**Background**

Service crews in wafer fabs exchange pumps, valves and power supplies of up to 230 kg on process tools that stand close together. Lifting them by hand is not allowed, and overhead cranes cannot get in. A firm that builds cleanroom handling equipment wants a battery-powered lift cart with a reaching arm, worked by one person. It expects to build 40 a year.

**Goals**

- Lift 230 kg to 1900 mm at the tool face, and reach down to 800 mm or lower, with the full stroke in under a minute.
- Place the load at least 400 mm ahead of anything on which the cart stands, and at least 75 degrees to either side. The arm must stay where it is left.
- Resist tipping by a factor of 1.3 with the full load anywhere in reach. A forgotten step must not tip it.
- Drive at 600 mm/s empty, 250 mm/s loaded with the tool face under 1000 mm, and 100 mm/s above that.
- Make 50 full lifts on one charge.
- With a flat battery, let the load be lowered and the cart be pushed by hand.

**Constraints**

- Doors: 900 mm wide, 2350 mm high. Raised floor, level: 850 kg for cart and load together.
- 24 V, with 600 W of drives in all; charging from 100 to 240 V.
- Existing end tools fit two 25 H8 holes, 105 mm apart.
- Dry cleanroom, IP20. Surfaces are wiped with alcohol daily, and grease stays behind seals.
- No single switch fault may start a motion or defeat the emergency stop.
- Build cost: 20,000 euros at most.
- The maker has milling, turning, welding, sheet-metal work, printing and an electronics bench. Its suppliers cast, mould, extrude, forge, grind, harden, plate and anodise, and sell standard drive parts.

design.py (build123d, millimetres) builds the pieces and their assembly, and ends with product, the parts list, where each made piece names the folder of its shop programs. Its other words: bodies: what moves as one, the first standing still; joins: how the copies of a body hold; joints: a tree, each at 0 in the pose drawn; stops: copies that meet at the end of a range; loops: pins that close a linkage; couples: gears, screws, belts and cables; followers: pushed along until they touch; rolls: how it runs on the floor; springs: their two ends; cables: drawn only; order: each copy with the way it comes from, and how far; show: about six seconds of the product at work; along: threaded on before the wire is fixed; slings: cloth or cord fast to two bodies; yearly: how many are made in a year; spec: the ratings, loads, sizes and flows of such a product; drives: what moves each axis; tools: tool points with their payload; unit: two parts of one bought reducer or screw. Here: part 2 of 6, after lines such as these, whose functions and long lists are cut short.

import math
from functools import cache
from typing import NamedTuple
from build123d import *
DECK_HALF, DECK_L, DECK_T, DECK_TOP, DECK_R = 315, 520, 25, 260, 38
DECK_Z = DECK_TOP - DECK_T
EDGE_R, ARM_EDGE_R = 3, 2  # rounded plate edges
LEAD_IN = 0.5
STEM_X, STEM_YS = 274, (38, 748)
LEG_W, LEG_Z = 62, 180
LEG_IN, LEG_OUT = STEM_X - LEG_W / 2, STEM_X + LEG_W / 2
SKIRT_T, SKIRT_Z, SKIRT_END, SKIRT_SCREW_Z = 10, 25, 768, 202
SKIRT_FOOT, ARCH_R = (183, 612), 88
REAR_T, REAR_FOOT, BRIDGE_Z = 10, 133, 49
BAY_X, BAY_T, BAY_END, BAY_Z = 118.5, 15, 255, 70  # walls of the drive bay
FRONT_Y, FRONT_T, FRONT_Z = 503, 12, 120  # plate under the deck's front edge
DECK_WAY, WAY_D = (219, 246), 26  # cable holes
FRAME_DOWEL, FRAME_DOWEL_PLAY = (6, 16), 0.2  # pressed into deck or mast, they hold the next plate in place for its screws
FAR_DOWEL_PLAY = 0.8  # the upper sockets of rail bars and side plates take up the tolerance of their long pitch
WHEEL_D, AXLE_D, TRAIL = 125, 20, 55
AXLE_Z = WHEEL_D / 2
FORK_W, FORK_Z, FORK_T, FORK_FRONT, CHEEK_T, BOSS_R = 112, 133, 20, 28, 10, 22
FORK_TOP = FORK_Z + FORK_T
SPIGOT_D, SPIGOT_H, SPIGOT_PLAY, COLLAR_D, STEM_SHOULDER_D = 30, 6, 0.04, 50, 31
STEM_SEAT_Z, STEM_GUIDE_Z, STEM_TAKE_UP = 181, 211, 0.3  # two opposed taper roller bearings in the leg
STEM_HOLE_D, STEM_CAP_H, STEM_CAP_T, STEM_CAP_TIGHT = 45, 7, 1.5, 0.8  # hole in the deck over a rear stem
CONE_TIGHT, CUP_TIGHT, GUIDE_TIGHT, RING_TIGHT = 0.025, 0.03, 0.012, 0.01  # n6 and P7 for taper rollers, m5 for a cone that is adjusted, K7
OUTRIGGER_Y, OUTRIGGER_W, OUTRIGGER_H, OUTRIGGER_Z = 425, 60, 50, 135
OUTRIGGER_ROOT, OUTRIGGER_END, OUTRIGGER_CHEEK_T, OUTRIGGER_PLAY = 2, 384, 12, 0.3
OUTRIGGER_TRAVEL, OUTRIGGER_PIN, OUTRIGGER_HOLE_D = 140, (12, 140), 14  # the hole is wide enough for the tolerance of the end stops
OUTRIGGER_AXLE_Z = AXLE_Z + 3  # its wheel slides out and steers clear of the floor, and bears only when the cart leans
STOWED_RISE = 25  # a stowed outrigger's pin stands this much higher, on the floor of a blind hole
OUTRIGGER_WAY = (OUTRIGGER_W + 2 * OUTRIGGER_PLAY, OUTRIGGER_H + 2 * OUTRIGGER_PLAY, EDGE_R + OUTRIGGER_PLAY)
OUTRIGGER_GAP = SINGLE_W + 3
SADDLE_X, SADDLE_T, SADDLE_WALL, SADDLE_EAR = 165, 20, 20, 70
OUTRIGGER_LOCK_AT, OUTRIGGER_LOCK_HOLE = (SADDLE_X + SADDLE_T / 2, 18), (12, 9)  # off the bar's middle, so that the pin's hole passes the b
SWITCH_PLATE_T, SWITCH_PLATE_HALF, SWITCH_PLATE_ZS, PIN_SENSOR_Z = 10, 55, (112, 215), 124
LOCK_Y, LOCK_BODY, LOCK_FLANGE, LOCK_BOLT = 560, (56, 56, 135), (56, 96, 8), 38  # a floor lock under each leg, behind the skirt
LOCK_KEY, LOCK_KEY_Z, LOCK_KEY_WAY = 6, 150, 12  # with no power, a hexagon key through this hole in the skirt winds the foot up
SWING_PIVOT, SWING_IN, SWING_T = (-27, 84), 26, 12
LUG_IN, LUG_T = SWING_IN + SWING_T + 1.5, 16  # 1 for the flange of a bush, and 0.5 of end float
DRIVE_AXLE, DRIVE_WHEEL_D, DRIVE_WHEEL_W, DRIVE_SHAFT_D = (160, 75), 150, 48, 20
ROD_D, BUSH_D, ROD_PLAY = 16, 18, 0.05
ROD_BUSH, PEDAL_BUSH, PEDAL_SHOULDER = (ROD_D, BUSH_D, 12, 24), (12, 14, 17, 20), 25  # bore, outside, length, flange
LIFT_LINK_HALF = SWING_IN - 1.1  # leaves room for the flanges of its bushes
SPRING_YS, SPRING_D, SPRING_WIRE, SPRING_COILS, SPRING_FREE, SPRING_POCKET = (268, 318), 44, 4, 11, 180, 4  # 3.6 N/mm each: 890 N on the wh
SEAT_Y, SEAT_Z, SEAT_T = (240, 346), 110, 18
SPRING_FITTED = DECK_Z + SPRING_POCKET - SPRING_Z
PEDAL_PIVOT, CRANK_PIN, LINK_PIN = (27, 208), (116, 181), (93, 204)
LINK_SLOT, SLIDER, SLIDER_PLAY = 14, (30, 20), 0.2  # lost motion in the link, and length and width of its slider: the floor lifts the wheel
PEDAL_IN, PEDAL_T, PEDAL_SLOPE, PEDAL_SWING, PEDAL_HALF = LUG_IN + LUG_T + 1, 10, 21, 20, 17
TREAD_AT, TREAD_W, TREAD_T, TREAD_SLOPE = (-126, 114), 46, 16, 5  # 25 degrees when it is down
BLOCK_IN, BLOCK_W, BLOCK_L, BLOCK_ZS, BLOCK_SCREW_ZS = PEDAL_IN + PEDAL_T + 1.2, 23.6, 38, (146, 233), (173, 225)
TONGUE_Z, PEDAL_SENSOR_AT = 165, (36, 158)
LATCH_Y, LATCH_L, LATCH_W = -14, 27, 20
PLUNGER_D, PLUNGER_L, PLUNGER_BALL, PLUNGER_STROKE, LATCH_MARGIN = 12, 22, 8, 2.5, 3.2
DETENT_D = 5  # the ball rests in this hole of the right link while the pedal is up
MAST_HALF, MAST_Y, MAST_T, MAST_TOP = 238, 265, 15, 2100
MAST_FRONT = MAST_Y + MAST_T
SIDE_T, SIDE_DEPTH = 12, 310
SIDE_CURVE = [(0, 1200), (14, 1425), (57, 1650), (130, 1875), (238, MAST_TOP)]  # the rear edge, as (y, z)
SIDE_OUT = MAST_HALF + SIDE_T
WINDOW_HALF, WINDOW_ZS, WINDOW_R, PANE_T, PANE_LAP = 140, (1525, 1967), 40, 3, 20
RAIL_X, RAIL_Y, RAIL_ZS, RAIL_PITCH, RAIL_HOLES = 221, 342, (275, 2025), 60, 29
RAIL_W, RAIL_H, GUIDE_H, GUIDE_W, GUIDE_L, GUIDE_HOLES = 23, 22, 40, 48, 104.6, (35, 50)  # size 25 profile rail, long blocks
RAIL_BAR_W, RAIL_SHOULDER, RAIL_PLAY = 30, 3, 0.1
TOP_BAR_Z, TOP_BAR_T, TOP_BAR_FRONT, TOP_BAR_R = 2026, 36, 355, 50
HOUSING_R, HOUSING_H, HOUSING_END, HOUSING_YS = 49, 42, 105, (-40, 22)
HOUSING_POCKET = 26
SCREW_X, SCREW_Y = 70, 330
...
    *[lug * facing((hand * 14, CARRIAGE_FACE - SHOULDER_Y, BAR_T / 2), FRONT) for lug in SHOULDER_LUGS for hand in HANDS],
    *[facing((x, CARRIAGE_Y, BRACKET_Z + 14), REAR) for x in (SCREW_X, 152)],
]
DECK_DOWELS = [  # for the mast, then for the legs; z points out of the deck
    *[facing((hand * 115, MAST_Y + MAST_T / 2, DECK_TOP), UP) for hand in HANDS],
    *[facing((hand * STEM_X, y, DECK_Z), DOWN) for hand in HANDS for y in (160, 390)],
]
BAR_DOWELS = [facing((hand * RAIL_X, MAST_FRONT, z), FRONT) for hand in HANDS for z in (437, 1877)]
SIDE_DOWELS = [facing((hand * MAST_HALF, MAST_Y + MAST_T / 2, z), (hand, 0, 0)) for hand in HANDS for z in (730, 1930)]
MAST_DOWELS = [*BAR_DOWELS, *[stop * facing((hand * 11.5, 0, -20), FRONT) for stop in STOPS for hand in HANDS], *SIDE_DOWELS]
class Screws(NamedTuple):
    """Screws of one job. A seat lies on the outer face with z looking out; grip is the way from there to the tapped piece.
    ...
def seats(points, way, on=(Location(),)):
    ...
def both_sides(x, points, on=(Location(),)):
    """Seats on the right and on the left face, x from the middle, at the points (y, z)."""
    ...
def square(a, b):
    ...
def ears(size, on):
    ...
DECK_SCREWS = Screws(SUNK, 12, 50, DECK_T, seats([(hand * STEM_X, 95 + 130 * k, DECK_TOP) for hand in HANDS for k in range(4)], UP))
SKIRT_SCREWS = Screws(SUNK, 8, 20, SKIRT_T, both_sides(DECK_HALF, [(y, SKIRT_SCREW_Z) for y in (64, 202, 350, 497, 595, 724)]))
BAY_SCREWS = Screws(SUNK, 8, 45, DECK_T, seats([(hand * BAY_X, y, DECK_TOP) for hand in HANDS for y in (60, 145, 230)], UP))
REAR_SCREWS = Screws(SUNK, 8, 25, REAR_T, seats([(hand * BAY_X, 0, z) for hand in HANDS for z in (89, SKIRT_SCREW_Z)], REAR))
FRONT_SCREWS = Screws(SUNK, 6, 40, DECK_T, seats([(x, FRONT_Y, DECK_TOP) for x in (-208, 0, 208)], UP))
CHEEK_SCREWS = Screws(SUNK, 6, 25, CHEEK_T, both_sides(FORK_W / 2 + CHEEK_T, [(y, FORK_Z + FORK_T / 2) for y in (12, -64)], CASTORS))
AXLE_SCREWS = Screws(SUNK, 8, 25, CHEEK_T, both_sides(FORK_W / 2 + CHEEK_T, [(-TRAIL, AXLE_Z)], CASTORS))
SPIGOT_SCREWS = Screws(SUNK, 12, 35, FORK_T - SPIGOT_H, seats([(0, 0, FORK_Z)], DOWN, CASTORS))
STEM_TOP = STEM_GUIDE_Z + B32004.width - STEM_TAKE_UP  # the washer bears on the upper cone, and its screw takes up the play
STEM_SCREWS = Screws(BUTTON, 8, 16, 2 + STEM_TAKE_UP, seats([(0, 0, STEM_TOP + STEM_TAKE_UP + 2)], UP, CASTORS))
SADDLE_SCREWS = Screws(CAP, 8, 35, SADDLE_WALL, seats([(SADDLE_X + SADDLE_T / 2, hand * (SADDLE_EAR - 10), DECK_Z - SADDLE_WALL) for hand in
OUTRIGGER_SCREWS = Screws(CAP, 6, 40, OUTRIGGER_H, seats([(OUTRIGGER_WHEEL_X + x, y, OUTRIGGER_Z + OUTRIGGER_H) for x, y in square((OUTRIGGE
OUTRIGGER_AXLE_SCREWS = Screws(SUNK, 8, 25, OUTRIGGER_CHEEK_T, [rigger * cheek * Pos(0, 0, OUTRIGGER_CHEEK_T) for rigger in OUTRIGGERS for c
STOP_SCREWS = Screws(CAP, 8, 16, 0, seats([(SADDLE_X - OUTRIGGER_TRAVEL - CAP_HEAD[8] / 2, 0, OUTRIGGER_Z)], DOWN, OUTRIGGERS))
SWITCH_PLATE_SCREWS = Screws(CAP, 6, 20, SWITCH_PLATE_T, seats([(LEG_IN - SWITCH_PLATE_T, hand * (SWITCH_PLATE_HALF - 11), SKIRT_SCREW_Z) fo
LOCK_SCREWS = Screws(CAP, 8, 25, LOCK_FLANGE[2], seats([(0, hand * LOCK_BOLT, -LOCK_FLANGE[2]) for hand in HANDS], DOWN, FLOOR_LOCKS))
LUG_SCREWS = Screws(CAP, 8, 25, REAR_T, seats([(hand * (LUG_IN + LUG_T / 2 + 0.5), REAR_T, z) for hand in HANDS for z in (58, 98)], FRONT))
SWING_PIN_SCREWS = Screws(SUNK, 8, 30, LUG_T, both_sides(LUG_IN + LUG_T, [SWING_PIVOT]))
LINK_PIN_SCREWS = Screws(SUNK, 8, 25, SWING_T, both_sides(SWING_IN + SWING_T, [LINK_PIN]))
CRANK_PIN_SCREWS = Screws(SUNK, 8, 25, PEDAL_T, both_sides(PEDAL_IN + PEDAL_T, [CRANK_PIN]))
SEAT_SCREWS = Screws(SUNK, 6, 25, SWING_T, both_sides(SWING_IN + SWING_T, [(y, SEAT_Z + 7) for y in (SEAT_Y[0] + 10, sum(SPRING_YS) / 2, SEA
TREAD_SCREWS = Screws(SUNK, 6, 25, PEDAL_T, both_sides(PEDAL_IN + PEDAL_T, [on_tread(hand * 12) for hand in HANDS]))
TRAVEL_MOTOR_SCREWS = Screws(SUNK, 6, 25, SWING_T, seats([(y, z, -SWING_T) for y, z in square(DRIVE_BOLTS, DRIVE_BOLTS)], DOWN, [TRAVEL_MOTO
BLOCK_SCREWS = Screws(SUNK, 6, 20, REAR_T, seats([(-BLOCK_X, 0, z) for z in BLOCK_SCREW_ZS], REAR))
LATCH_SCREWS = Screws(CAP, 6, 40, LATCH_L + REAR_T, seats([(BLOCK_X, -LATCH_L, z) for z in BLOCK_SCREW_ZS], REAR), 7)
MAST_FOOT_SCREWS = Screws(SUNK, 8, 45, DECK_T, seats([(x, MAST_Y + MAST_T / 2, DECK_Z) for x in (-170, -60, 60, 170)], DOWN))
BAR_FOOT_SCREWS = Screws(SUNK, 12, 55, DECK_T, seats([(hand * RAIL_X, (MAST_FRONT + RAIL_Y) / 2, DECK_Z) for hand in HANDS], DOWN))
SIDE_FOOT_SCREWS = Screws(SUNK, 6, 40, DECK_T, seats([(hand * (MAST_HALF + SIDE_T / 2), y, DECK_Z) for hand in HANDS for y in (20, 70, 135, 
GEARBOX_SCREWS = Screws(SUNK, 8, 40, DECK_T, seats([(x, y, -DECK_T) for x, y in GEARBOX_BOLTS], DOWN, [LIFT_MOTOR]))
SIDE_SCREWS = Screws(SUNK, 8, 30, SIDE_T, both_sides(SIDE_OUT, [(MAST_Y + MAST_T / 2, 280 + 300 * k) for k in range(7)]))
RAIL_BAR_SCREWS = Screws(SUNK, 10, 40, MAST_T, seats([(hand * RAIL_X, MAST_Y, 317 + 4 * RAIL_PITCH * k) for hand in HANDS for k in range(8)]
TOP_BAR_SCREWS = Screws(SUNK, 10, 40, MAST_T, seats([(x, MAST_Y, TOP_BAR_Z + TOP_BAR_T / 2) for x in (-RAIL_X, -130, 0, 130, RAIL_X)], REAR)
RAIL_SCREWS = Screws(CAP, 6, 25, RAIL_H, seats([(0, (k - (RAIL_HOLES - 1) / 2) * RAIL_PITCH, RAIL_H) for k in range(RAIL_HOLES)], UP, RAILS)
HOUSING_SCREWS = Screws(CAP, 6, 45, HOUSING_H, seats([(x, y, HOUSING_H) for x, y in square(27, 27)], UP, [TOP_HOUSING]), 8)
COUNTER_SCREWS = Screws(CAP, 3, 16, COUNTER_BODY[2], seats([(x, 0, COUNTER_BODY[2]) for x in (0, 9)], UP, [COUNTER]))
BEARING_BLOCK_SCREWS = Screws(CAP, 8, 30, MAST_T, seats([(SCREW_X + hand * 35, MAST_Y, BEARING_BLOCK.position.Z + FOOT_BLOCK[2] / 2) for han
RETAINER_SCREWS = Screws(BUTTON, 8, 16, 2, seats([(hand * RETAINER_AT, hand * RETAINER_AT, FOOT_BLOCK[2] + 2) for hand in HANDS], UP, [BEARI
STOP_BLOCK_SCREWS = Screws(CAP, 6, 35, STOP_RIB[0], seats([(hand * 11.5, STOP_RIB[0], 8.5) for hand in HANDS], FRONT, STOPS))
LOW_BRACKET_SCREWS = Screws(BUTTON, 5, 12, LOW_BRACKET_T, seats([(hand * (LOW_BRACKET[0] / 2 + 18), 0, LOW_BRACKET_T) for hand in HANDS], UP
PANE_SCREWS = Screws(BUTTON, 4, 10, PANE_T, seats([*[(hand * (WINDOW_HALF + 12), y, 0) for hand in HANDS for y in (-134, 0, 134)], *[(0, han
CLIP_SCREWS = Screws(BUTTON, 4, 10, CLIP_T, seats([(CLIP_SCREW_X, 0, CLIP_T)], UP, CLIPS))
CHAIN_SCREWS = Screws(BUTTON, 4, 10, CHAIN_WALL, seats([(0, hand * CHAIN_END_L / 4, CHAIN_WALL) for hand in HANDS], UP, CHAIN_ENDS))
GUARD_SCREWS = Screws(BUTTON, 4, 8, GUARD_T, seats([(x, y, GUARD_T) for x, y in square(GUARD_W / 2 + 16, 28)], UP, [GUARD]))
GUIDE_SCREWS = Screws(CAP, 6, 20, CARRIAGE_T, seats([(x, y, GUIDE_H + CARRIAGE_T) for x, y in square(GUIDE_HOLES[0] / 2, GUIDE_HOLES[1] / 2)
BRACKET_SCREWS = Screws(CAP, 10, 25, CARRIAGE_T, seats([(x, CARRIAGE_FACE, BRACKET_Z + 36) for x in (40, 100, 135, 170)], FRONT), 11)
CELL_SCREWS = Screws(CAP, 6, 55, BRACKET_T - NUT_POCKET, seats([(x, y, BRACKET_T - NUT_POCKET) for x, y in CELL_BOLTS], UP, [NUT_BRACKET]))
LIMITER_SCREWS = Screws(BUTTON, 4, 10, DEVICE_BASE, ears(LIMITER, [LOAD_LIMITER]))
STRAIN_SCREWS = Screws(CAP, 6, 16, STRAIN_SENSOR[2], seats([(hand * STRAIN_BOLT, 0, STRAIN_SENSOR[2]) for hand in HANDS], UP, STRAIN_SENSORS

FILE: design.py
SHOULDER_SCREWS = Screws(SUNK, 12, 45, CARRIAGE_T, seats([(hand * 38, CARRIAGE_Y - SHOULDER_Y, BAR_T / 2) for hand in HANDS], REAR, SHOULDER_LUGS))
CLAMP_SCREWS = Screws(CAP, 12, 45, BAR_R, seats([(hand * CLAMP_X, -BAR_R, BAR_T / 2) for hand in HANDS], REAR, CLAMPS), BAR_R - CLAMP_SEAT - CLAMP_WASHER[1])
CAP_SCREWS = Screws(SUNK, 12, 30, CAP_T, seats([(0, 0, RING_BACK + CAP_T)], UP, EYES[::2]))
LANYARD_SCREWS = Screws(BUTTON, 4, 8, 0, [*seats([(40, -58, BAR_T)], UP, SHOULDER_LUGS[:1]), *seats([(40, -58, BAR_T)], UP, EYES[2::2]), *seats([(STEM_X + 25, 30, DECK_TOP)], UP, OUTRIGGERS)])
SHELF_SCREWS = Screws(SUNK, 6, 25, SIDE_T, both_sides(SIDE_OUT, [(y, z + SHELF_T / 2) for z, ys in ((FRAME_Z, (14, 124, 237)), (UPPER_SHELF_Z, (14, 52, 237)), (LOWER_SHELF_Z, (14, 124, 237))) for y in ys]))
DOOR_BAR_SCREWS = Screws(SUNK, 6, 25, SIDE_T, both_sides(SIDE_OUT, [(PANEL_T + CROSS_BAR[0] / 2, DOOR_BAR_Z)]))
HINGE_BAR_SCREWS = Screws(SUNK, 5, 25, SHELF_T, seats([(x, PANEL_T + CROSS_BAR[0] / 2, SHELF_T) for x in (-153, -51, 51, 153)], UP, [LOWER_SHELF]))
CONSOLE_SCREWS = Screws(SUNK, 4, 10, PANEL_T, seats([(x, y, CONSOLE_Z) for x in (-222, 0, 222) for y in (28, 250)], UP))
PANEL_SCREWS = Screws(BUTTON, 4, 10, PANEL_T, seats([(x, 0, z) for z in (DECK_Z + 13, UPPER_SHELF_Z + SHELF_T / 2, FRAME_Z + SHELF_T / 2) for x in PANEL_XS], REAR))
DOOR_FIXINGS = Screws(BUTTON, 4, 10, PANEL_T, seats([(x, 0, DOOR_BAR_Z) for x in PANEL_XS], REAR))
HINGE_SCREWS = Screws(BUTTON, 4, 12, PANEL_T + HINGE_T, seats([(x, -HINGE_T, SEAMS[0] - HINGE_HOLES) for x in PANEL_XS], REAR))
DOOR_SCREWS = Screws(BUTTON, 4, 10, PANEL_T + HINGE_T, seats([(x, -HINGE_T, SEAMS[0] + HINGE_HOLES) for x in PANEL_XS], REAR))
STAY_SCREW = Screws(BUTTON, 4, 10, STAY_T + 1, seats([(STAY_X, PANEL_T + CROSS_BAR[0] + STAY_T + 1, DOOR_BAR_Z)], FRONT))
STAY_STUD, PANEL_STUD = facing((STAY_X, 0, STAY_STUD_Z), FRONT), facing((EARTH_STUD_AT[0], 0, EARTH_STUD_AT[1]), FRONT)
PULL_SCREWS = Screws(BUTTON, 5, 12, PULL_T, seats([(PULL_BOLTS[0], hand * PULL_BOLTS[1], PULL_T) for hand in HANDS], UP, [PULL_HOLDER]))
HANDLE_SCREWS = Screws(SUNK, 8, 25, HANDLE_T, both_sides(SIDE_OUT + HANDLE_T, [(HANDLE_BOLT_Y, z) for z in HANDLE_BOLT_ZS]))
GRIP_SCREWS = Screws(CAP, 8, 50, GRIP_END_D / 2 + GRIP_SLOT_Y, seats([(0, -GRIP_END_D / 2, -GRIP_BOLT)], REAR, GRIPS), 12)
BUTTON_SCREWS = Screws(CAP, 4, 20, SIDE_T, seats([(x, y, -SIDE_T) for x, y in STOP_BOLTS], DOWN, [STOP_BUTTON]))
ISOLATOR_SCREWS = Screws(SUNK, 4, 16, ISOLATOR_PLATE[1] + PANEL_T, seats([(hand * ISOLATOR_BOLTS, hand * ISOLATOR_BOLTS, ISOLATOR_PLATE[1]) for hand in HANDS], UP, [ISOLATOR]))
WEIGHT_SCREWS = Screws(CAP, 12, 240, BED_TOP - DECK_TOP, seats([(hand * WEIGHT_BOLT[0], WEIGHT_BOLT[1], BED_TOP) for hand in HANDS], UP))
SIDE_WEIGHT_SCREWS = Screws(SUNK, 10, 70, SIDE_WEIGHTS * WEIGHT_T, both_sides(SIDE_OUT + SIDE_WEIGHTS * WEIGHT_T, [(SIDE_WEIGHT_AT[0] + y, SIDE_WEIGHT_AT[1] + z) for y, z in square(*SIDE_WEIGHT_BOLT)]))
STRAP_SCREWS = Screws(BUTTON, 5, 16, 2 * TRAY_T, seats([(hand * (BATTERY[1] / 2 + 19), 0, TRAY_T) for hand in HANDS], UP, STRAPS))
PLATE_SCREWS = Screws(BUTTON, 5, 10, GEAR_T, seats([(x, y, GEAR_T) for x, y in square(GEAR_PLATE[0] / 2 - 10, GEAR_PLATE[1] / 2 - 9)], UP, [ELECTRICS]))
DEVICE_SCREWS = Screws(BUTTON, 4, 8, DEVICE_BASE, [*ears(CONTROLLER, [LIFT_CONTROLLER, TRAVEL_CONTROLLER]), *ears(CONTACTOR, CONTACTORS), *ears(SAFETY_RELAY, [RELAY]), *ears(STRIP, [TERMINAL_STRIP]), *ears(MAIN_FUSE, [FUSE_BLOCK, CHARGE_FUSE])])
CHARGER_SCREWS = Screws(BUTTON, 4, 10, DEVICE_BASE, ears(CHARGER, [BATTERY_CHARGER]))
RESISTOR_SCREWS = Screws(BUTTON, 4, 10, DEVICE_BASE, ears(RESISTOR, [LOWERING_RESISTOR]))
EARTH_SCREW = Screws(BUTTON, 5, 12, LUG_SHEET + TOOTHED_T, seats([(*EARTH_AT, SHELF_T + LUG_SHEET + TOOTHED_T)], UP, [UPPER_SHELF]))
BOARD_SCREWS = Screws(BUTTON, 3, 6, BOARD_T, seats([(x, y, BOARD_T) for x, y in BOARD_HOLES], UP, [INTERLOCK]))
PLATE_STANDOFFS = [seat * Pos(0, 0, -GEAR_T - GEAR_STANDOFF) for seat in PLATE_SCREWS.seats]
BOARD_STANDOFFS = [seat * Pos(0, 0, -BOARD_T - BOARD_STANDOFF) for seat in BOARD_SCREWS.seats]


# ---------------------------------------------------------------- features
def outline(*corners):
    """A face through corners (u, v) or (u, v, radius)."""
    with BuildSketch(mode=Mode.PRIVATE) as sketch:
        Polygon(*[corner[:2] for corner in corners], align=None)
        for u, v, radius in [corner for corner in corners if len(corner) == 3]:
            fillet(sketch.vertices().sort_by_distance((u, v, 0))[0], radius)
    return sketch.sketch


def mirrored(*corners):
    """The corners of a symmetric outline, from those of its right half."""
    return [*corners, *[(-corner[0], *corner[1:]) for corner in reversed(corners)]]


def profile(*corners):
    """An upright face through corners (x, z), to be revolved about z or extruded along y."""
    return Plane.XZ * outline(*corners)


def local(home, places):
    """Places of the product as the piece at home sees them."""
    return [home.inverse() * place for place in places]


def drill(places, d, depth, lead_in=0):
    with Locations(*places):
        Cylinder(d / 2, depth, align=HIGH, mode=Mode.SUBTRACT)
        if lead_in:
            Cone(d / 2, d / 2 + lead_in, lead_in, align=HIGH, mode=Mode.SUBTRACT)


def tap(places, d, depth, pitch=None):
    """A thread at its major diameter, with the tap drill two pitches deeper."""
    pitch = pitch or PITCH[d]
    drill(places, d, depth)
    drill(places, round(d - pitch + 0.01, 1), depth + 2 * pitch)


def countersink(places, d):
    with Locations(*places):
        Cone(d / 2, SUNK_SEAT * d / 2, (SUNK_SEAT - 1) * d / 2, align=HIGH, mode=Mode.SUBTRACT)


def clearance_holes(home, *jobs):
    """Through holes for these screws, countersunk or counterbored for their heads."""
    for job in jobs:
        places = local(home, job.seats)
        drill(places, CLEARANCE[job.d], job.grip)
        if job.kind == SUNK:
            countersink(places, job.d)
        if job.sunk:
            drill(places, COUNTERBORE[job.d], job.sunk)


def tapped_holes(home, *jobs, through=0):
    """Threads for these screws: 1.5 pitches and more past their tips, or through a wall of that thickness."""
    for job in jobs:
        reach = job.length + job.sunk - job.grip
        tap(local(home, [seat * Pos(0, 0, -job.grip) for seat in job.seats]), job.d, through or math.ceil(reach + 1.6 * PITCH[job.d]))


def dowel_seats(home, dowels):
    drill(local(home, dowels), FRAME_DOWEL[0] - DOWEL_FIT, FRAME_DOWEL[1] / 2 + 1)


def dowel_sockets(home, dowels, play=FRAME_DOWEL_PLAY):
    drill(local(home, [dowel * Rot(180, 0, 0) for dowel in dowels]), FRAME_DOWEL[0] + play, FRAME_DOWEL[1] / 2 + 1)


def round_rim(part, z, radius, keep=lambda edge: True):
    """Rounds the outline of the face at height z."""
    face = part.faces().filter_by(Plane.XY).filter_by(lambda f: abs(f.center().Z - z) < 0.01).sort_by(SortBy.AREA)[-1]
    fillet([edge for edge in face.outer_wire().edges() if keep(edge)], radius)


def hand_of(hand):
    return HANDS.index(hand)


# ---------------------------------------------------------------- pieces: chassis
@cache
def make_deck():
    with BuildPart() as deck:
        extrude(outline(*mirrored((MAST_HALF + 2, PANEL_T, 12), (MAST_HALF + 10, 0, 12), (DECK_HALF, 0, DECK_R), (DECK_HALF, DECK_L, DECK_R))), DECK_T, dir=UP)
        round_rim(deck, DECK_T, EDGE_R)
        drill([Pos(hand * STEM_X, STEM_YS[0], DECK_T) for hand in HANDS], STEM_HOLE_D, DECK_T)
        drill([Pos(hand * STEM_X, OUTRIGGER_Y, DECK_T) for hand in HANDS], OUTRIGGER_PIN[0] + PIN_PLAY, DECK_T, 2)
        drill(local(DECK, DECK_WAYS), WAY_D, DECK_T, 1)
        drill(seats([(0, y, 0) for y in SPRING_YS], DOWN), SPRING_D + 1, SPRING_POCKET)
        clearance_holes(DECK, DECK_SCREWS, BAY_SCREWS, FRONT_SCREWS, MAST_FOOT_SCREWS, BAR_FOOT_SCREWS, SIDE_FOOT_SCREWS, GEARBOX_SCREWS)
        tapped_holes(DECK, SADDLE_SCREWS, CLIP_SCREWS, PANEL_SCREWS, LANYARD_SCREWS)
        tapped_holes(DECK, WEIGHT_SCREWS, through=DECK_T)
        dowel_seats(DECK, DECK_DOWELS)
    return deck.part


LEG_GROOVE = OUTRIGGER_Z + OUTRIGGER_H + OUTRIGGER_PLAY - LEG_Z


@cache
def make_right_leg():
    height, half, flush = DECK_Z - LEG_Z, LEG_W / 2, DECK_HALF - STEM_X
    with BuildPart() as leg:
        with BuildSketch():
            add(outline((-half, 0), (flush, 0, DECK_R), (flush, DECK_R + 4), (half, DECK_R + 4), (half, STEM_YS[1]), (-half, STEM_YS[1])))
            with Locations((0, STEM_YS[1])):
                Circle(half)
        extrude(amount=height)
        fillet(leg.edges().filter_by(Axis.Z).sort_by_distance((half, DECK_R + 4, 0))[0], 6.5)
        with Locations((0, OUTRIGGER_Y)):  # the outrigger slides in this groove
            Box(2 * LEG_W, OUTRIGGER_WAY[0], LEG_GROOVE, align=LOW, mode=Mode.SUBTRACT)
        stems = seats([(0, y, 0) for y in STEM_YS], DOWN)
        drill(stems, SEAT_32004, height)
        drill(stems, SEAT_32005, STEM_SEAT_Z + B32005.width - LEG_Z, LEAD_IN)
        drill([Pos(0, y, height) for y in STEM_YS], SEAT_32004, 1, LEAD_IN)
        drill([Pos(0, OUTRIGGER_Y, height)], OUTRIGGER_PIN[0] + PIN_PLAY, height)
        tapped_holes(LEGS[0], DECK_SCREWS, SKIRT_SCREWS, SWITCH_PLATE_SCREWS, LOCK_SCREWS)
        dowel_sockets(LEGS[0], DECK_DOWELS)
    return leg.part


def make_left_leg():
    return mirror(make_right_leg(), Plane.YZ)


@cache
def make_right_skirt():
    start = DECK_R + 11
    with BuildPart() as skirt:
        extrude(outline((start, DECK_Z), (start, LEG_Z), (SKIRT_FOOT[0], LEG_Z, ARCH_R), (SKIRT_FOOT[0], SKIRT_Z, 15), (SKIRT_FOOT[1], SKIRT_Z, 15),
                        (SKIRT_FOOT[1], LEG_Z, ARCH_R), (SKIRT_END, LEG_Z, 10), (SKIRT_END, DECK_Z)), SKIRT_T, dir=UP)
        round_rim(skirt, SKIRT_T, ARM_EDGE_R)
        with BuildSketch(), Locations((OUTRIGGER_Y, OUTRIGGER_Z + OUTRIGGER_H / 2)):
            RectangleRounded(*OUTRIGGER_WAY)
        extrude(amount=SKIRT_T, mode=Mode.SUBTRACT)
        drill([Pos(LOCK_Y, LOCK_KEY_Z, SKIRT_T)], LOCK_KEY_WAY, SKIRT_T)
        clearance_holes(SKIRTS[0], SKIRT_SCREWS)
    return skirt.part


def make_left_skirt():
    return mirror(make_right_skirt(), Plane.XY)


def make_rear_plate():
    """The swing arm passes the middle slot and the pedal links the slits beside it; each stops on the floor of its opening."""
    with BuildPart() as plate:
        extrude(outline(*mirrored((LUG_IN, BRIDGE_Z), (LUG_IN, TONGUE_Z, 4), (PEDAL_IN - 1, TONGUE_Z, 4), (PEDAL_IN - 1, PEDAL_STOP_Z), (BLOCK_IN, PEDAL_STOP_Z), (BLOCK_IN, DECK_Z),
                                  (LEG_IN, DECK_Z), (LEG_IN, LEG_Z), (REAR_FOOT, LEG_Z, ARCH_R), (REAR_FOOT, SKIRT_Z, 12))), REAR_T, dir=UP)
        clearance_holes(REAR_PLATE, REAR_SCREWS, LUG_SCREWS, BLOCK_SCREWS, LATCH_SCREWS)
    return plate.part


def make_front_plate():
    with BuildPart() as plate:
        extrude(outline(*mirrored((LEG_IN - 50, 0, 20), (LEG_IN, LEG_Z - FRONT_Z, 20), (LEG_IN, DECK_Z - FRONT_Z))), FRONT_T, dir=UP)
        tapped_holes(FRONT_PLATE, FRONT_SCREWS)
    return plate.part


def make_bay_wall():
    with BuildPart() as wall:
        extrude(outline((REAR_T, BAY_Z), (110, BAY_Z, 30), (BAY_END, LEG_Z, 20), (BAY_END, DECK_Z), (REAR_T, DECK_Z)), BAY_T, dir=UP)
        drill([Pos(*PEDAL_SENSOR_AT, BAY_T)], 22, BAY_T)  # way for the pedal switch
        tapped_holes(BAY_WALLS[0], BAY_SCREWS, REAR_SCREWS)
    return wall.part


# ---------------------------------------------------------------- pieces: castors and outriggers
def make_castor_plate():
    home = CASTORS[0] * Pos(0, 0, FORK_Z)
    with BuildPart() as plate:
        extrude(outline(*mirrored((FORK_W / 2, -TRAIL - BOSS_R), (FORK_W / 2, FORK_FRONT))), FORK_T, dir=UP)
        drill([Pos(0, 0, FORK_T)], SPIGOT_D, SPIGOT_H, LEAD_IN)
        clearance_holes(home, SPIGOT_SCREWS)
        tapped_holes(home, CHEEK_SCREWS)
    return plate.part


@cache
def make_right_cheek():
    with BuildPart() as cheek:
        extrude(outline((-TRAIL - BOSS_R, FORK_TOP, 5), (-TRAIL - BOSS_R, AXLE_Z - BOSS_R, BOSS_R), (-TRAIL + 12, AXLE_Z - BOSS_R, 20), (FORK_FRONT, FORK_Z, 12), (FORK_FRONT, FORK_TOP, 5)), CHEEK_T, dir=UP)
        round_rim(cheek, CHEEK_T, ARM_EDGE_R)
        clearance_holes(CASTORS[0] * lengthwise(FORK_W / 2), CHEEK_SCREWS, AXLE_SCREWS)
    return cheek.part


def make_left_cheek():
    return mirror(make_right_cheek(), Plane.XY)


STEM_SEAT, STEM_STEP = STEM_SEAT_Z - SEALING_T - FORK_TOP, STEM_GUIDE_Z - 4 - FORK_TOP

def make_castor_stem():
    """Origin on the fork's top face. Hardened, since the trail bends it with 110 MPa under the rated load, and twice that over a floor joint."""
    seat, top, c = STEM_SEAT, STEM_TOP - FORK_TOP, LEAD_IN
    spigot, collar, shoulder = (SPIGOT_D - SPIGOT_PLAY) / 2, COLLAR_D / 2, STEM_SHOULDER_D / 2
    lower, upper = (B32005.bore + CONE_TIGHT) / 2, (B32004.bore + GUIDE_TIGHT) / 2
    with BuildPart() as part:
        revolve(profile((0, 0.2 - SPIGOT_H), (spigot - c, 0.2 - SPIGOT_H), (spigot, 0.2 + c - SPIGOT_H), (spigot, 0), (collar, 0), (collar, seat - 5), (collar - 1, seat - 4), (shoulder, seat - 4), (shoulder, seat),
                        (lower, seat), (lower, STEM_STEP - c), (lower - c, STEM_STEP), (upper, STEM_STEP), (upper, top - c), (upper - c, top), (0, top)), Axis.Z)
        tapped_holes(CASTORS[0] * Pos(0, 0, FORK_TOP), SPIGOT_SCREWS, STEM_SCREWS)
    return part.part


def make_stem_spacer():
    with BuildPart() as spacer:
        add(ring(*STEM_SPACER))
        drill([Pos(0, 0, STEM_SPACER[2])], *SPACER_RELIEF)
    return spacer.part


def cross_rod(d, length, thread=17):
    """A rod between two plates, tapped M8 at both ends; its middle at the origin."""
    with BuildPart() as rod:
        Cylinder((d - ROD_PLAY) / 2, length)
        chamfer(rod.edges().filter_by(GeomType.CIRCLE), LEAD_IN)
        tap([facing((0, 0, length / 2), UP), facing((0, 0, -length / 2), DOWN)], 8, thread)
    return rod.part


def make_castor_axle():
    return cross_rod(AXLE_D, FORK_W)


def make_outrigger_axle():
    return cross_rod(AXLE_D, OUTRIGGER_GAP, 15)


def make_outrigger_bar():
    home = OUTRIGGERS[0] * OUTRIGGER_BAR
    with BuildPart() as bar:
        extrude(outline((OUTRIGGER_ROOT, -OUTRIGGER_W / 2, 4), (OUTRIGGER_END, -OUTRIGGER_W / 2, 4), (OUTRIGGER_END, OUTRIGGER_W / 2, 4), (OUTRIGGER_ROOT, OUTRIGGER_W / 2, 4)), OUTRIGGER_H, dir=UP)
        for z in (0, OUTRIGGER_H):
            round_rim(bar, z, EDGE_R)
        drill([Pos(STEM_X - OUTRIGGER_TRAVEL, 0, OUTRIGGER_H)], OUTRIGGER_HOLE_D, OUTRIGGER_H, 1)  # set out
        drill([Pos(STEM_X, 0, OUTRIGGER_H)], OUTRIGGER_HOLE_D, OUTRIGGER_Z + OUTRIGGER_H - (DECK_TOP + STOWED_RISE - OUTRIGGER_PIN[1]), 1)  # stowed
        drill(seats([(OUTRIGGER_LOCK_AT[0] - OUTRIGGER_TRAVEL, OUTRIGGER_LOCK_AT[1], 0)], DOWN), *OUTRIGGER_LOCK_HOLE, LEAD_IN)  # locked out
        clearance_holes(home, OUTRIGGER_SCREWS._replace(seats=OUTRIGGER_SCREWS.seats[:4]))
        tapped_holes(home, STOP_SCREWS)
    return bar.part


def make_outrigger_cheek():
    home, top = OUTRIGGERS[0] * OUTRIGGER_CHEEKS[0], OUTRIGGER_Z - OUTRIGGER_AXLE_Z
    with BuildPart() as cheek:
        extrude(outline(*mirrored((BOSS_R, -BOSS_R, BOSS_R - 1), (OUTRIGGER_W / 2 - 3, top))), OUTRIGGER_CHEEK_T, dir=UP)
        clearance_holes(home, OUTRIGGER_AXLE_SCREWS)
        tapped_holes(home, OUTRIGGER_SCREWS)
    return cheek.part


def make_saddle():
    """Carries the inner end of an outrigger, and the lock that keeps it out."""
    home, half, floor = OUTRIGGERS[0] * SADDLE, OUTRIGGER_W / 2 + SADDLE_WALL, OUTRIGGER_Z - SADDLE_WALL
    with BuildPart() as saddle:
        extrude(outline(*mirrored((half, floor, 12), (half, DECK_Z - SADDLE_WALL, 3.5), (SADDLE_EAR, DECK_Z - SADDLE_WALL), (SADDLE_EAR, DECK_Z))), SADDLE_T, dir=UP)
        with BuildSketch(), Locations((0, OUTRIGGER_Z + OUTRIGGER_H / 2)):
            RectangleRounded(*OUTRIGGER_WAY)
        extrude(amount=SADDLE_T, mode=Mode.SUBTRACT)
        drill(local(home, OUTRIGGER_LOCKS[:1]), OUTRIGGER_BOLT.thread, SADDLE_WALL)  # M12 x 1
        clearance_holes(home, SADDLE_SCREWS)
    return saddle.part


def make_switch_plate():
    """Hangs on the leg round the outrigger's bar, and holds the switch for its pin."""
    (low, high), way = SWITCH_PLATE_ZS, OUTRIGGER_W / 2 + 2
    with BuildPart() as plate:
        extrude(outline(*mirrored((way, OUTRIGGER_Z - 2, 3), (way, high, 3), (SWITCH_PLATE_HALF, high, 3), (SWITCH_PLATE_HALF, low, 20))), SWITCH_PLATE_T, dir=UP)
        drill([Pos(0, PIN_SENSOR_Z, SWITCH_PLATE_T)], SENSOR_D, SWITCH_PLATE_T)  # M12 x 1
        clearance_holes(OUTRIGGERS[0] * SWITCH_PLATE, SWITCH_PLATE_SCREWS)
    return plate.part


# ---------------------------------------------------------------- pieces: travel drive and pedal
@cache
def make_right_pivot_lug():
    with BuildPart() as lug:
        extrude(outline((0, SKIRT_Z + 2), (0, 110), (-50, 110, 22), (-62, 76, 22), (-22, SKIRT_Z + 2, 8)), LUG_T, dir=UP)
        clearance_holes(PIVOT_LUGS[0], SWING_PIN_SCREWS)
        tapped_holes(PIVOT_LUGS[0], LUG_SCREWS)
    return lug.part


def make_left_pivot_lug():
    return mirror(make_right_pivot_lug(), Plane.XY)


def swing_plate(hand):
    """The right plate carries the gear motor, the left one the bearing of its shaft."""
    home, top = SWING_PLATES[hand_of(hand)], max(0, hand * SWING_T)
    with BuildPart() as plate:
        ear = [(40, 138, 20), (LINK_PIN[0] - 10, LINK_PIN[1] + 15, 14), (LINK_PIN[0] + 22, LINK_PIN[1] + 15, 14), (LINK_PIN[0] - 13, 140, 12)]
        extrude(outline((-47, 64, 18), (-47, 104, 18), *ear, (SEAT_Y[1], SEAT_Z + 22, 6), (SEAT_Y[1], SEAT_Z - 4, 6), (235, 100, 30), (205, 28, 30), (110, 28, 30)), SWING_T, dir=(0, 0, hand))
        drill([Pos(*SWING_PIVOT, top)], BUSH_D, SWING_T)
        drill([Pos(*DRIVE_AXLE, top)], 30 if hand > 0 else SEAT_6004, SWING_T)
        clearance_holes(home, SEAT_SCREWS, LINK_PIN_SCREWS, TRAVEL_MOTOR_SCREWS)
    return plate.part


def make_right_swing_plate():
    return swing_plate(1)


def make_left_swing_plate():
    return swing_plate(-1)


def make_spring_seat():
    with BuildPart() as seat:
        extrude(outline(*mirrored((SWING_IN, 0), (SWING_IN, SEAT_Y[1] - SEAT_Y[0]))), SEAT_T, dir=UP)
        drill([Pos(0, y - SEAT_Y[0], SEAT_T) for y in SPRING_YS], SPRING_D + 1, SPRING_POCKET)
        tapped_holes(SPRING_SEAT, SEAT_SCREWS)
    return seat.part


def make_drive_spring():
    with BuildPart() as spring:
        Cylinder(SPRING_D / 2, SPRING_FITTED, align=LOW)
        Cylinder(SPRING_D / 2 - SPRING_WIRE, SPRING_FITTED, align=LOW, mode=Mode.SUBTRACT)
    return spring.part


def make_swing_pin():
    return cross_rod(ROD_D, 2 * LUG_IN)


def make_link_pin():
    return cross_rod(ROD_D, 2 * SWING_IN)


def make_crank_pin():
    return cross_rod(ROD_D, 2 * PEDAL_IN)


def link_slot():
    with BuildSketch(mode=Mode.PRIVATE) as slot, Locations((-(LINK_SLOT + SLIDER_PLAY) / 2, 0)):
        SlotOverall(SLIDER[0] + LINK_SLOT + SLIDER_PLAY, SLIDER[1] + SLIDER_PLAY)
    return slot.sketch


def make_lift_link():
    """Pushes the slider on the swing arm's pin, at the origin, with the end of its slot; it cannot pull."""
    tail = LINK_SLOT + (SLIDER[0] - SLIDER[1]) / 2
    with BuildPart() as link:
        with BuildSketch():
            with Locations(((LIFT_LINK_L - tail) / 2, 0)):
                SlotCenterToCenter(LIFT_LINK_L + tail, BUSH_D + 10)
            add(link_slot(), mode=Mode.SUBTRACT)
        extrude(amount=LIFT_LINK_HALF, both=True)
        drill([Pos(LIFT_LINK_L, 0, LIFT_LINK_HALF)], BUSH_D, 2 * LIFT_LINK_HALF)
    return link.part


def make_link_slider():
    half = SWING_IN - SLIDER_PLAY
    with BuildPart() as slider:
        with BuildSketch():
            SlotOverall(*SLIDER)
        extrude(amount=half, both=True)
        drill([Pos(0, 0, half)], ROD_D, 2 * half)
    return slider.part


@cache
def pedal_link():
    y, z = PEDAL_PIVOT
    with BuildPart(mode=Mode.PRIVATE) as link:
        extrude(outline((*on_pedal(-28, PEDAL_HALF), 15), (*on_pedal(150, PEDAL_HALF), 8), (y - 17, z + 16, 13), (y + 8, z + 16, 20), (CRANK_PIN[0] + 18, CRANK_PIN[1] + 8, 13),
                        (CRANK_PIN[0] + 8, CRANK_PIN[1] - 18, 13), (y + 12, z - 28, 10), (*on_pedal(152, -PEDAL_HALF), 15), (*on_pedal(-28, -PEDAL_HALF), 15)), PEDAL_T, dir=UP)
        drill([Pos(y, z, PEDAL_T)], PEDAL_PIN.thread, PEDAL_T)  # M10 of the shoulder screw
        clearance_holes(PEDAL_LINKS[0], TREAD_SCREWS, CRANK_PIN_SCREWS)
    return link.part


def make_right_pedal_link():
    """Hardened round the hole, where the latch's ball runs."""
    with BuildPart() as link:
        add(pedal_link())
        drill([Pos(LATCH_Y, LATCH_Z, PEDAL_T)], DETENT_D, 3)
    return link.part


def make_left_pedal_link():
    return mirror(pedal_link(), Plane.XY)


def make_tread():
    with BuildPart() as tread:
        Box(2 * PEDAL_IN, TREAD_W, TREAD_T)
        round_rim(tread, TREAD_T / 2, EDGE_R, lambda edge: abs(edge.center().X) < 1)
        tapped_holes(TREAD, TREAD_SCREWS)
    return tread.part


def pedal_block(hand):
    home, top = PEDAL_BLOCKS[hand_of(hand)], max(0, hand * BLOCK_W)
    with BuildPart() as block:
        extrude(outline((REAR_T, BLOCK_ZS[0]), (REAR_T + BLOCK_L, BLOCK_ZS[0], 6), (REAR_T + BLOCK_L, BLOCK_ZS[1], 6), (REAR_T, BLOCK_ZS[1])), BLOCK_W, dir=(0, 0, hand))
        drill([Pos(*PEDAL_PIVOT, top)], PEDAL_BUSH[1], BLOCK_W)
        if hand < 0:
            drill([Pos(*PEDAL_SENSOR_AT, top)], SENSOR_D, BLOCK_W)  # M12 x 1
        tapped_holes(home, BLOCK_SCREWS, LATCH_SCREWS)
    return block.part


def make_right_pedal_block():
    return pedal_block(1)


def make_left_pedal_block():
    return pedal_block(-1)


def make_latch_block():
    with BuildPart() as block:
        extrude(outline((0, BLOCK_ZS[0] - 4), (0, BLOCK_ZS[1]), (-LATCH_L, BLOCK_ZS[1], 2), (-LATCH_L, BLOCK_ZS[0] - 4, 10)), LATCH_W, dir=UP)
        drill([Pos(LATCH_Y, LATCH_Z, LATCH_W)], PLUNGER_D, LATCH_W)  # M12 of the ball plunger
        clearance_holes(PEDAL_BLOCKS[0], LATCH_SCREWS)
    return block.part


# ---------------------------------------------------------------- pieces: mast
def make_mast_plate():
    with BuildPart() as plate:
        with BuildSketch():
            Rectangle(2 * MAST_HALF, MAST_TOP - DECK_TOP, align=(Align.CENTER, Align.MIN))
            with Locations((0, sum(WINDOW_ZS) / 2 - DECK_TOP)):
                RectangleRounded(2 * WINDOW_HALF, WINDOW_ZS[1] - WINDOW_ZS[0], WINDOW_R, mode=Mode.SUBTRACT)
        extrude(amount=MAST_T)
        drill(local(MAST, MAST_WAYS), WAY_D, MAST_T, 1)
        clearance_holes(MAST, RAIL_BAR_SCREWS, TOP_BAR_SCREWS, BEARING_BLOCK_SCREWS)
        dowel_seats(MAST, MAST_DOWELS)
        dowel_sockets(MAST, DECK_DOWELS)
        tapped_holes(MAST, SIDE_SCREWS, MAST_FOOT_SCREWS, STOP_BLOCK_SCREWS, GUARD_SCREWS, CLIP_SCREWS, CHAIN_SCREWS, LOW_BRACKET_SCREWS)
        tapped_holes(MAST, PANE_SCREWS, through=MAST_T)
        tap(local(MAST, PLATE_STANDOFFS), 5, 10)
    return plate.part


def side_plate(hand):
    home, curve = SIDES[hand_of(hand)], [(y, z - DECK_TOP) for y, z in SIDE_CURVE]
    with BuildPart() as plate:
        with BuildSketch() as shape:
            with BuildLine():
                edge = Polyline(curve[-1], (SIDE_DEPTH, MAST_TOP - DECK_TOP), (SIDE_DEPTH, 0), (0, 0), curve[0])
                for point in curve[1:]:
                    edge = TangentArc(edge @ 1, point, tangent=edge % 1)
            make_face()
            fillet(shape.vertices().group_by(Axis.Y)[-1], 12)
        extrude(amount=SIDE_T, dir=(0, 0, hand))
        round_rim(plate, hand * SIDE_T, EDGE_R, lambda edge: edge.center().Y > 1)
        clearance_holes(home, SIDE_SCREWS, SHELF_SCREWS, DOOR_BAR_SCREWS, BUTTON_SCREWS)
        tapped_holes(home, SIDE_FOOT_SCREWS)
        dowel_sockets(home, SIDE_DOWELS[::2])
        dowel_sockets(home, SIDE_DOWELS[1::2], FAR_DOWEL_PLAY)
        tapped_holes(home, HANDLE_SCREWS, SIDE_WEIGHT_SCREWS, through=SIDE_T)
        drill(local(home, GLANDS[2:]), GLAND_D, SIDE_T)  # M20 x 1.5
        drill(local(home, [STOP_BUTTON]), 14, SIDE_T)
        drill(local(home, [HOOK]), HOOK_PIN.thread, SIDE_T)  # M6
    return plate.part


def make_right_side_plate():
    return side_plate(1)


def make_left_side_plate():
    return side_plate(-1)


def make_rail_bar():
    """Lies along x with the rail's groove on top."""
    length, depth = TOP_BAR_Z - DECK_TOP, RAIL_Y - MAST_FRONT
    with BuildPart() as bar:
        Box(length, RAIL_BAR_W, depth + RAIL_SHOULDER, align=(Align.MIN, Align.CENTER, Align.MIN))
        with Locations((length / 2, 0, depth)):
            Box(length, RAIL_W + RAIL_PLAY, RAIL_SHOULDER, align=LOW, mode=Mode.SUBTRACT)
        tapped_holes(RAIL_BARS[0], RAIL_SCREWS, RAIL_BAR_SCREWS, BAR_FOOT_SCREWS)
        dowel_sockets(RAIL_BARS[0], BAR_DOWELS[::2])
        dowel_sockets(RAIL_BARS[0], BAR_DOWELS[1::2], FAR_DOWEL_PLAY)
    return bar.part


def make_top_bar():
    """Origin on the ball screw, which hangs from its two bearings in this bar."""
    half, rear, front = RAIL_X + RAIL_BAR_W / 2, MAST_FRONT - SCREW_Y, TOP_BAR_FRONT - SCREW_Y
    with BuildPart() as bar:
        with BuildSketch() as shape:
            add(outline((-half - SCREW_X, rear), (half - SCREW_X, rear), (half - SCREW_X, front, 8), (-half - SCREW_X, front, 8)))
            with BuildLine():
                CenterArc((0, 0), TOP_BAR_R, 0, 180)
                Line((-TOP_BAR_R, 0), (TOP_BAR_R, 0))
            make_face()
            fillet(shape.vertices().filter_by(lambda v: abs(v.Y - front) < 0.01 and abs(v.X) < TOP_BAR_R), 12)
        extrude(amount=TOP_BAR_T)
        drill([Pos(0, 0, TOP_BAR_T)], 44, TOP_BAR_T)
        drill([Pos(0, 0, TOP_BAR_T)], B6205[2], 2 * B6205[3], LEAD_IN)
        drill([Pos(*COUNTER_WAY, TOP_BAR_T)], 10, TOP_BAR_T)
        tapped_holes(TOP_BAR, TOP_BAR_SCREWS, HOUSING_SCREWS, COUNTER_SCREWS)
    return bar.part


def make_top_housing():
    """Holds the outer rings down, and covers lock nut and turn counter."""
    with BuildPart() as housing:
        with BuildSketch() as shape:
            Circle(HOUSING_R)
            add(outline((0, HOUSING_YS[0]), (HOUSING_END, HOUSING_YS[0], 8), (HOUSING_END, HOUSING_YS[1], 8), (0, HOUSING_YS[1])))
            fillet(shape.vertices().filter_by(lambda v: v.X > 0 and abs(math.hypot(v.X, v.Y) - HOUSING_R) < 0.01 and v.Y), 12)
        extrude(amount=HOUSING_H)
        round_rim(housing, HOUSING_H, ARM_EDGE_R)
        with BuildSketch():
            Circle(23)
            with Locations((COUNTER_WAY[0] / 2, 0)):
                SlotCenterToCenter(COUNTER_WAY[0], 22)
        extrude(amount=HOUSING_POCKET, mode=Mode.SUBTRACT)
        clearance_holes(TOP_HOUSING, HOUSING_SCREWS)
    return housing.part


def make_bearing_block():
    """The outer ring of the foot bearing lies between its lip and two washers."""
    width, depth, height = FOOT_BLOCK
    rear = MAST_FRONT - SCREW_Y
    with BuildPart() as block:
        extrude(outline(*mirrored((width / 2, rear), (width / 2, rear + depth, 8))), height, dir=UP)
        drill([Pos(0, 0, height)], 44, height)
        drill([Pos(0, 0, height)], SEAT_6205, B6205[3], LEAD_IN)
        tapped_holes(BEARING_BLOCK, BEARING_BLOCK_SCREWS)
        tapped_holes(BEARING_BLOCK, RETAINER_SCREWS, through=height)
    return block.part


def make_stop_block():
    """Origin on the face that carries the buffer; the rib beside the mast is the metal stop, and the switch stands 31 mm clear of it."""
    width, depth, height = STOP_BLOCK
    with BuildPart() as block:
        Box(width, depth, height, align=(Align.CENTER, Align.MIN, Align.MAX))
        Box(width, *STOP_RIB, align=(Align.CENTER, Align.MIN, Align.MIN))
        drill([Pos(0, STOP_WAY_Y, STOP_RIB[1])], 9.5, height + STOP_RIB[1])
        drill([Pos(0, STOP_SENSOR_Y)], LIMIT_D, height)  # M18 x 1
        tap([Pos(0, STOP_BUFFER_Y)], 6, 12)
        clearance_holes(STOPS[0], STOP_BLOCK_SCREWS)
        dowel_sockets(STOPS[0], MAST_DOWELS)
    return block.part


def make_window_pane():
    with BuildPart() as pane:
        with BuildSketch():
            RectangleRounded(2 * (WINDOW_HALF + PANE_LAP), WINDOW_ZS[1] - WINDOW_ZS[0] + 2 * PANE_LAP, WINDOW_R)
        extrude(amount=PANE_T)
        clearance_holes(PANE, PANE_SCREWS)
    return pane.part


def hat(width, height, t, length):
    """A sheet bent to a hat section: width and height inside, feet on z = 0, bends of radius t along y."""
    w, foot = width / 2, width / 2 + t + HAT_FOOT
    with BuildPart(mode=Mode.PRIVATE) as sheet:
        extrude(profile(*mirrored((w, height, t), (w, 0, 2 * t), (foot, 0), (foot, t), (w + t, t, t), (w + t, height + t, 2 * t))), length / 2, both=True)
    return sheet.part


def make_coupling_guard():
    with BuildPart() as guard:
        add(hat(GUARD_W, GUARD_DEPTH, GUARD_T, GUARD_H))
        clearance_holes(GUARD, GUARD_SCREWS)
    return guard.part


def make_low_switch_bracket():
    span, height, width = LOW_BRACKET
    with BuildPart() as bracket:
        add(hat(span, height, LOW_BRACKET_T, width))
        drill([Pos(0, 0, height + LOW_BRACKET_T)], SENSOR_D + 0.5, LOW_BRACKET_T)
        clearance_holes(LOW_HAT, LOW_BRACKET_SCREWS)
    return bracket.part

# ---------------------------------------------------------------- pieces: carriage and arm
def make_carriage_plate():
    height, top = CARRIAGE_ZS[1] - CARRIAGE_ZS[0], LUG_FACES[1] + BAR_T - CARRIAGE_ZS[0]
    with BuildPart() as plate:
        extrude(outline(*mirrored((*CARRIAGE_NOTCH, 20), (CARRIAGE_NOTCH[0], 0, 4), (CARRIAGE_HALF, 0, 10), (CARRIAGE_HALF, height, 10), (BAR_R, height, 30), (BAR_R, top, 4))), CARRIAGE_T, dir=UP)
        clearance_holes(CARRIAGE, GUIDE_SCREWS, BRACKET_SCREWS, SHOULDER_SCREWS)
        drill(local(CARRIAGE, DOWELS), DOWEL_D - DOWEL_FIT, CARRIAGE_T)
        tap(local(CARRIAGE, BUFFERS[2:]), 6, 12)
        tapped_holes(CARRIAGE, LIMITER_SCREWS, STRAIN_SCREWS, CHAIN_SCREWS, CLIP_SCREWS)
    return plate.part


def dowel_holes(home):
    drill(local(home, [dowel * Rot(180, 0, 0) for dowel in DOWELS]), DOWEL_D + DOWEL_FIT, DOWEL_L / 2 + 2)


def make_nut_bracket():
    left, right = (x - SCREW_X for x in BRACKET_XS)
    with BuildPart() as bracket:
        extrude(outline((left, BRACKET_Y - SCREW_Y, 15), (right, BRACKET_Y - SCREW_Y, 3), (right, CARRIAGE_Y - SCREW_Y), (left, CARRIAGE_Y - SCREW_Y)), BRACKET_T, dir=UP)
        drill(seats([(0, 0, 0)], DOWN), NUT_BORE, BRACKET_T, LEAD_IN)
        with BuildSketch(Plane.XY.offset(BRACKET_T)):
            SlotOverall(NUT_FLANGE_D, NUT_FLATS)
        extrude(amount=-NUT_POCKET, mode=Mode.SUBTRACT)
        clearance_holes(NUT_BRACKET, CELL_SCREWS)
        tapped_holes(NUT_BRACKET, BRACKET_SCREWS)
        dowel_holes(NUT_BRACKET)
    return bracket.part


def bearing_eye(y, angles, recess=0):
    """Seats of a 32008 and of its seal, the ring of index holes, and the thread for the lanyard."""
    drill([Pos(0, y, BAR_T)], SEAT_32008, PIVOT_SEAT, LEAD_IN)
    drill([Pos(0, y, BAR_T - PIVOT_SEAT)], *CAGE_ROOM)
    drill(seats([(0, y, recess)], DOWN), SEAL_D, BAR_T, LEAD_IN)
    drill([Pos(*turned((0, y + INDEX_R), (0, y), angle), BAR_T) for angle in angles], ARM_PIN[0] + PIN_PLAY, BAR_T)
    tapped_holes(EYES[0] * Pos(0, -y, 0), LANYARD_SCREWS._replace(seats=LANYARD_SCREWS.seats[:1]))


def clamp_half():
    """The half seat of the shaft at the origin, its two threads, and the holes for the lock pin."""
    Cylinder(SHAFT_D / 2, BAR_T, align=LOW, mode=Mode.SUBTRACT)
    drill([Pos(0, INDEX_R, BAR_T)], ARM_PIN[0] + PIN_PLAY, BAR_T)
    drill([Pos(*turned((0, INDEX_R), (0, 0), angle), BAR_T) for angle in CATCH_ANGLES], ARM_PIN[0] + PIN_PLAY, CATCH_DEPTH)
    tapped_holes(TIP, CLAMP_SCREWS._replace(seats=CLAMP_SCREWS.seats[-2:]))


def round_bar(part, root):
    for z in (0, BAR_T):
        round_rim(part, z, ARM_EDGE_R, lambda edge: abs((edge @ 0.5).Y - root) > 0.1)


def nosed_bar(root, length):
    """Outline of a bar that is square at y = root and round about y = length."""
    with BuildSketch(mode=Mode.PRIVATE) as shape:
        with BuildLine():
            Polyline((-BAR_R, length), (-BAR_R, root), (BAR_R, root), (BAR_R, length))
            ThreePointArc((BAR_R, length), (0, length + BAR_R), (-BAR_R, length))
        make_face()
    return shape.sketch


def make_shoulder_lug():
    """The lugs are rigid, so an O-ring in each presses the thrust washer on the shaft, with about 3 kN. The lower one guides the shoulder lock's bolt, and takes its side load."""
    root, lock = CARRIAGE_FACE - SHOULDER_Y, local(SHOULDER_LUGS[1], [SHOULDER_LOCK])
    with BuildPart() as lug:
        extrude(nosed_bar(root, 0), BAR_T, dir=UP)
        round_bar(lug, root)
        drill(seats([(0, 0, 0)], DOWN), DRAG_RING[0] + 2 * DRAG_RING[1], DRAG_SEAT)
        bearing_eye(0, INDEX_ANGLES, DRAG_SEAT)
        drill(lock, SHOULDER_BOLT.d + PIN_PLAY, BAR_T)
        tap(lock, SHOULDER_BOLT.thread, SHOULDER_BOLT.nose + 2 * SHOULDER_BOLT.pitch, SHOULDER_BOLT.pitch)  # M24 x 1.5
        tapped_holes(SHOULDER_LUGS[0], SHOULDER_SCREWS)
        dowel_holes(SHOULDER_LUGS[0])
    return lug.part


KEYWAY_TOP = KEY_FLOOR + ARM_KEY[0] + 0.2


def link_bar(length):
    with BuildPart() as bar:
        extrude(nosed_bar(0, length), BAR_T, dir=UP)
        round_bar(bar, 0)
        clamp_half()
        Box(ARM_KEY[0] + KEY_PLAY, KEYWAY_TOP, BAR_T, align=(Align.CENTER, Align.MIN, Align.MIN), mode=Mode.SUBTRACT)
        bearing_eye(length, (*INDEX_ANGLES, FOLD))
    return bar.part


def make_first_link_bar():
    return link_bar(FIRST_L)


def make_second_link_bar():
    return link_bar(SECOND_L)


def make_tip_link():
    with BuildPart() as tip:
        with BuildSketch() as shape:
            Circle(BAR_R)
            with Locations((0, TIP_L / 2)):
                SlotCenterToCenter(TIP_L, 2 * TIP_R, rotation=90)
            split(bisect_by=Plane.XZ, keep=Keep.BOTTOM)
            fillet(shape.vertices().filter_by(lambda v: 1 < v.Y < BAR_R), 60)
        extrude(amount=BAR_T)
        round_bar(tip, 0)
        clamp_half()
        drill([Pos(0, y, BAR_T) for y in (TIP_L, TIP_L - TOOL_PITCH)], TOOL_D, BAR_T, LEAD_IN)  # 25 H8 for the end tools
    return tip.part


def make_clamp_cap():
    with BuildPart() as cap:
        with BuildSketch():
            Circle(BAR_R)
            split(bisect_by=Plane.XZ.offset(CLAMP_GAP), keep=Keep.TOP)
        extrude(amount=BAR_T)
        round_bar(cap, -CLAMP_GAP)
        Cylinder(SHAFT_D / 2, BAR_T, align=LOW, mode=Mode.SUBTRACT)
        with BuildSketch(Plane.XZ.offset(CLAMP_SEAT)), Locations(*[(hand * (CLAMP_X + BAR_R / 2), BAR_T / 2) for hand in HANDS]):
            SlotCenterToCenter(BAR_R, CLAMP_NOTCH)  # notches for the screw heads
        extrude(amount=BAR_R, mode=Mode.SUBTRACT)
        drill(local(TIP, CLAMP_SCREWS.seats[-2:]), CLEARANCE[CLAMP_SCREWS.d], BAR_R)
        drill([Pos(0, -INDEX_R, BAR_T)], ARM_PIN[0] + PIN_PLAY, CATCH_DEPTH)
    return cap.part
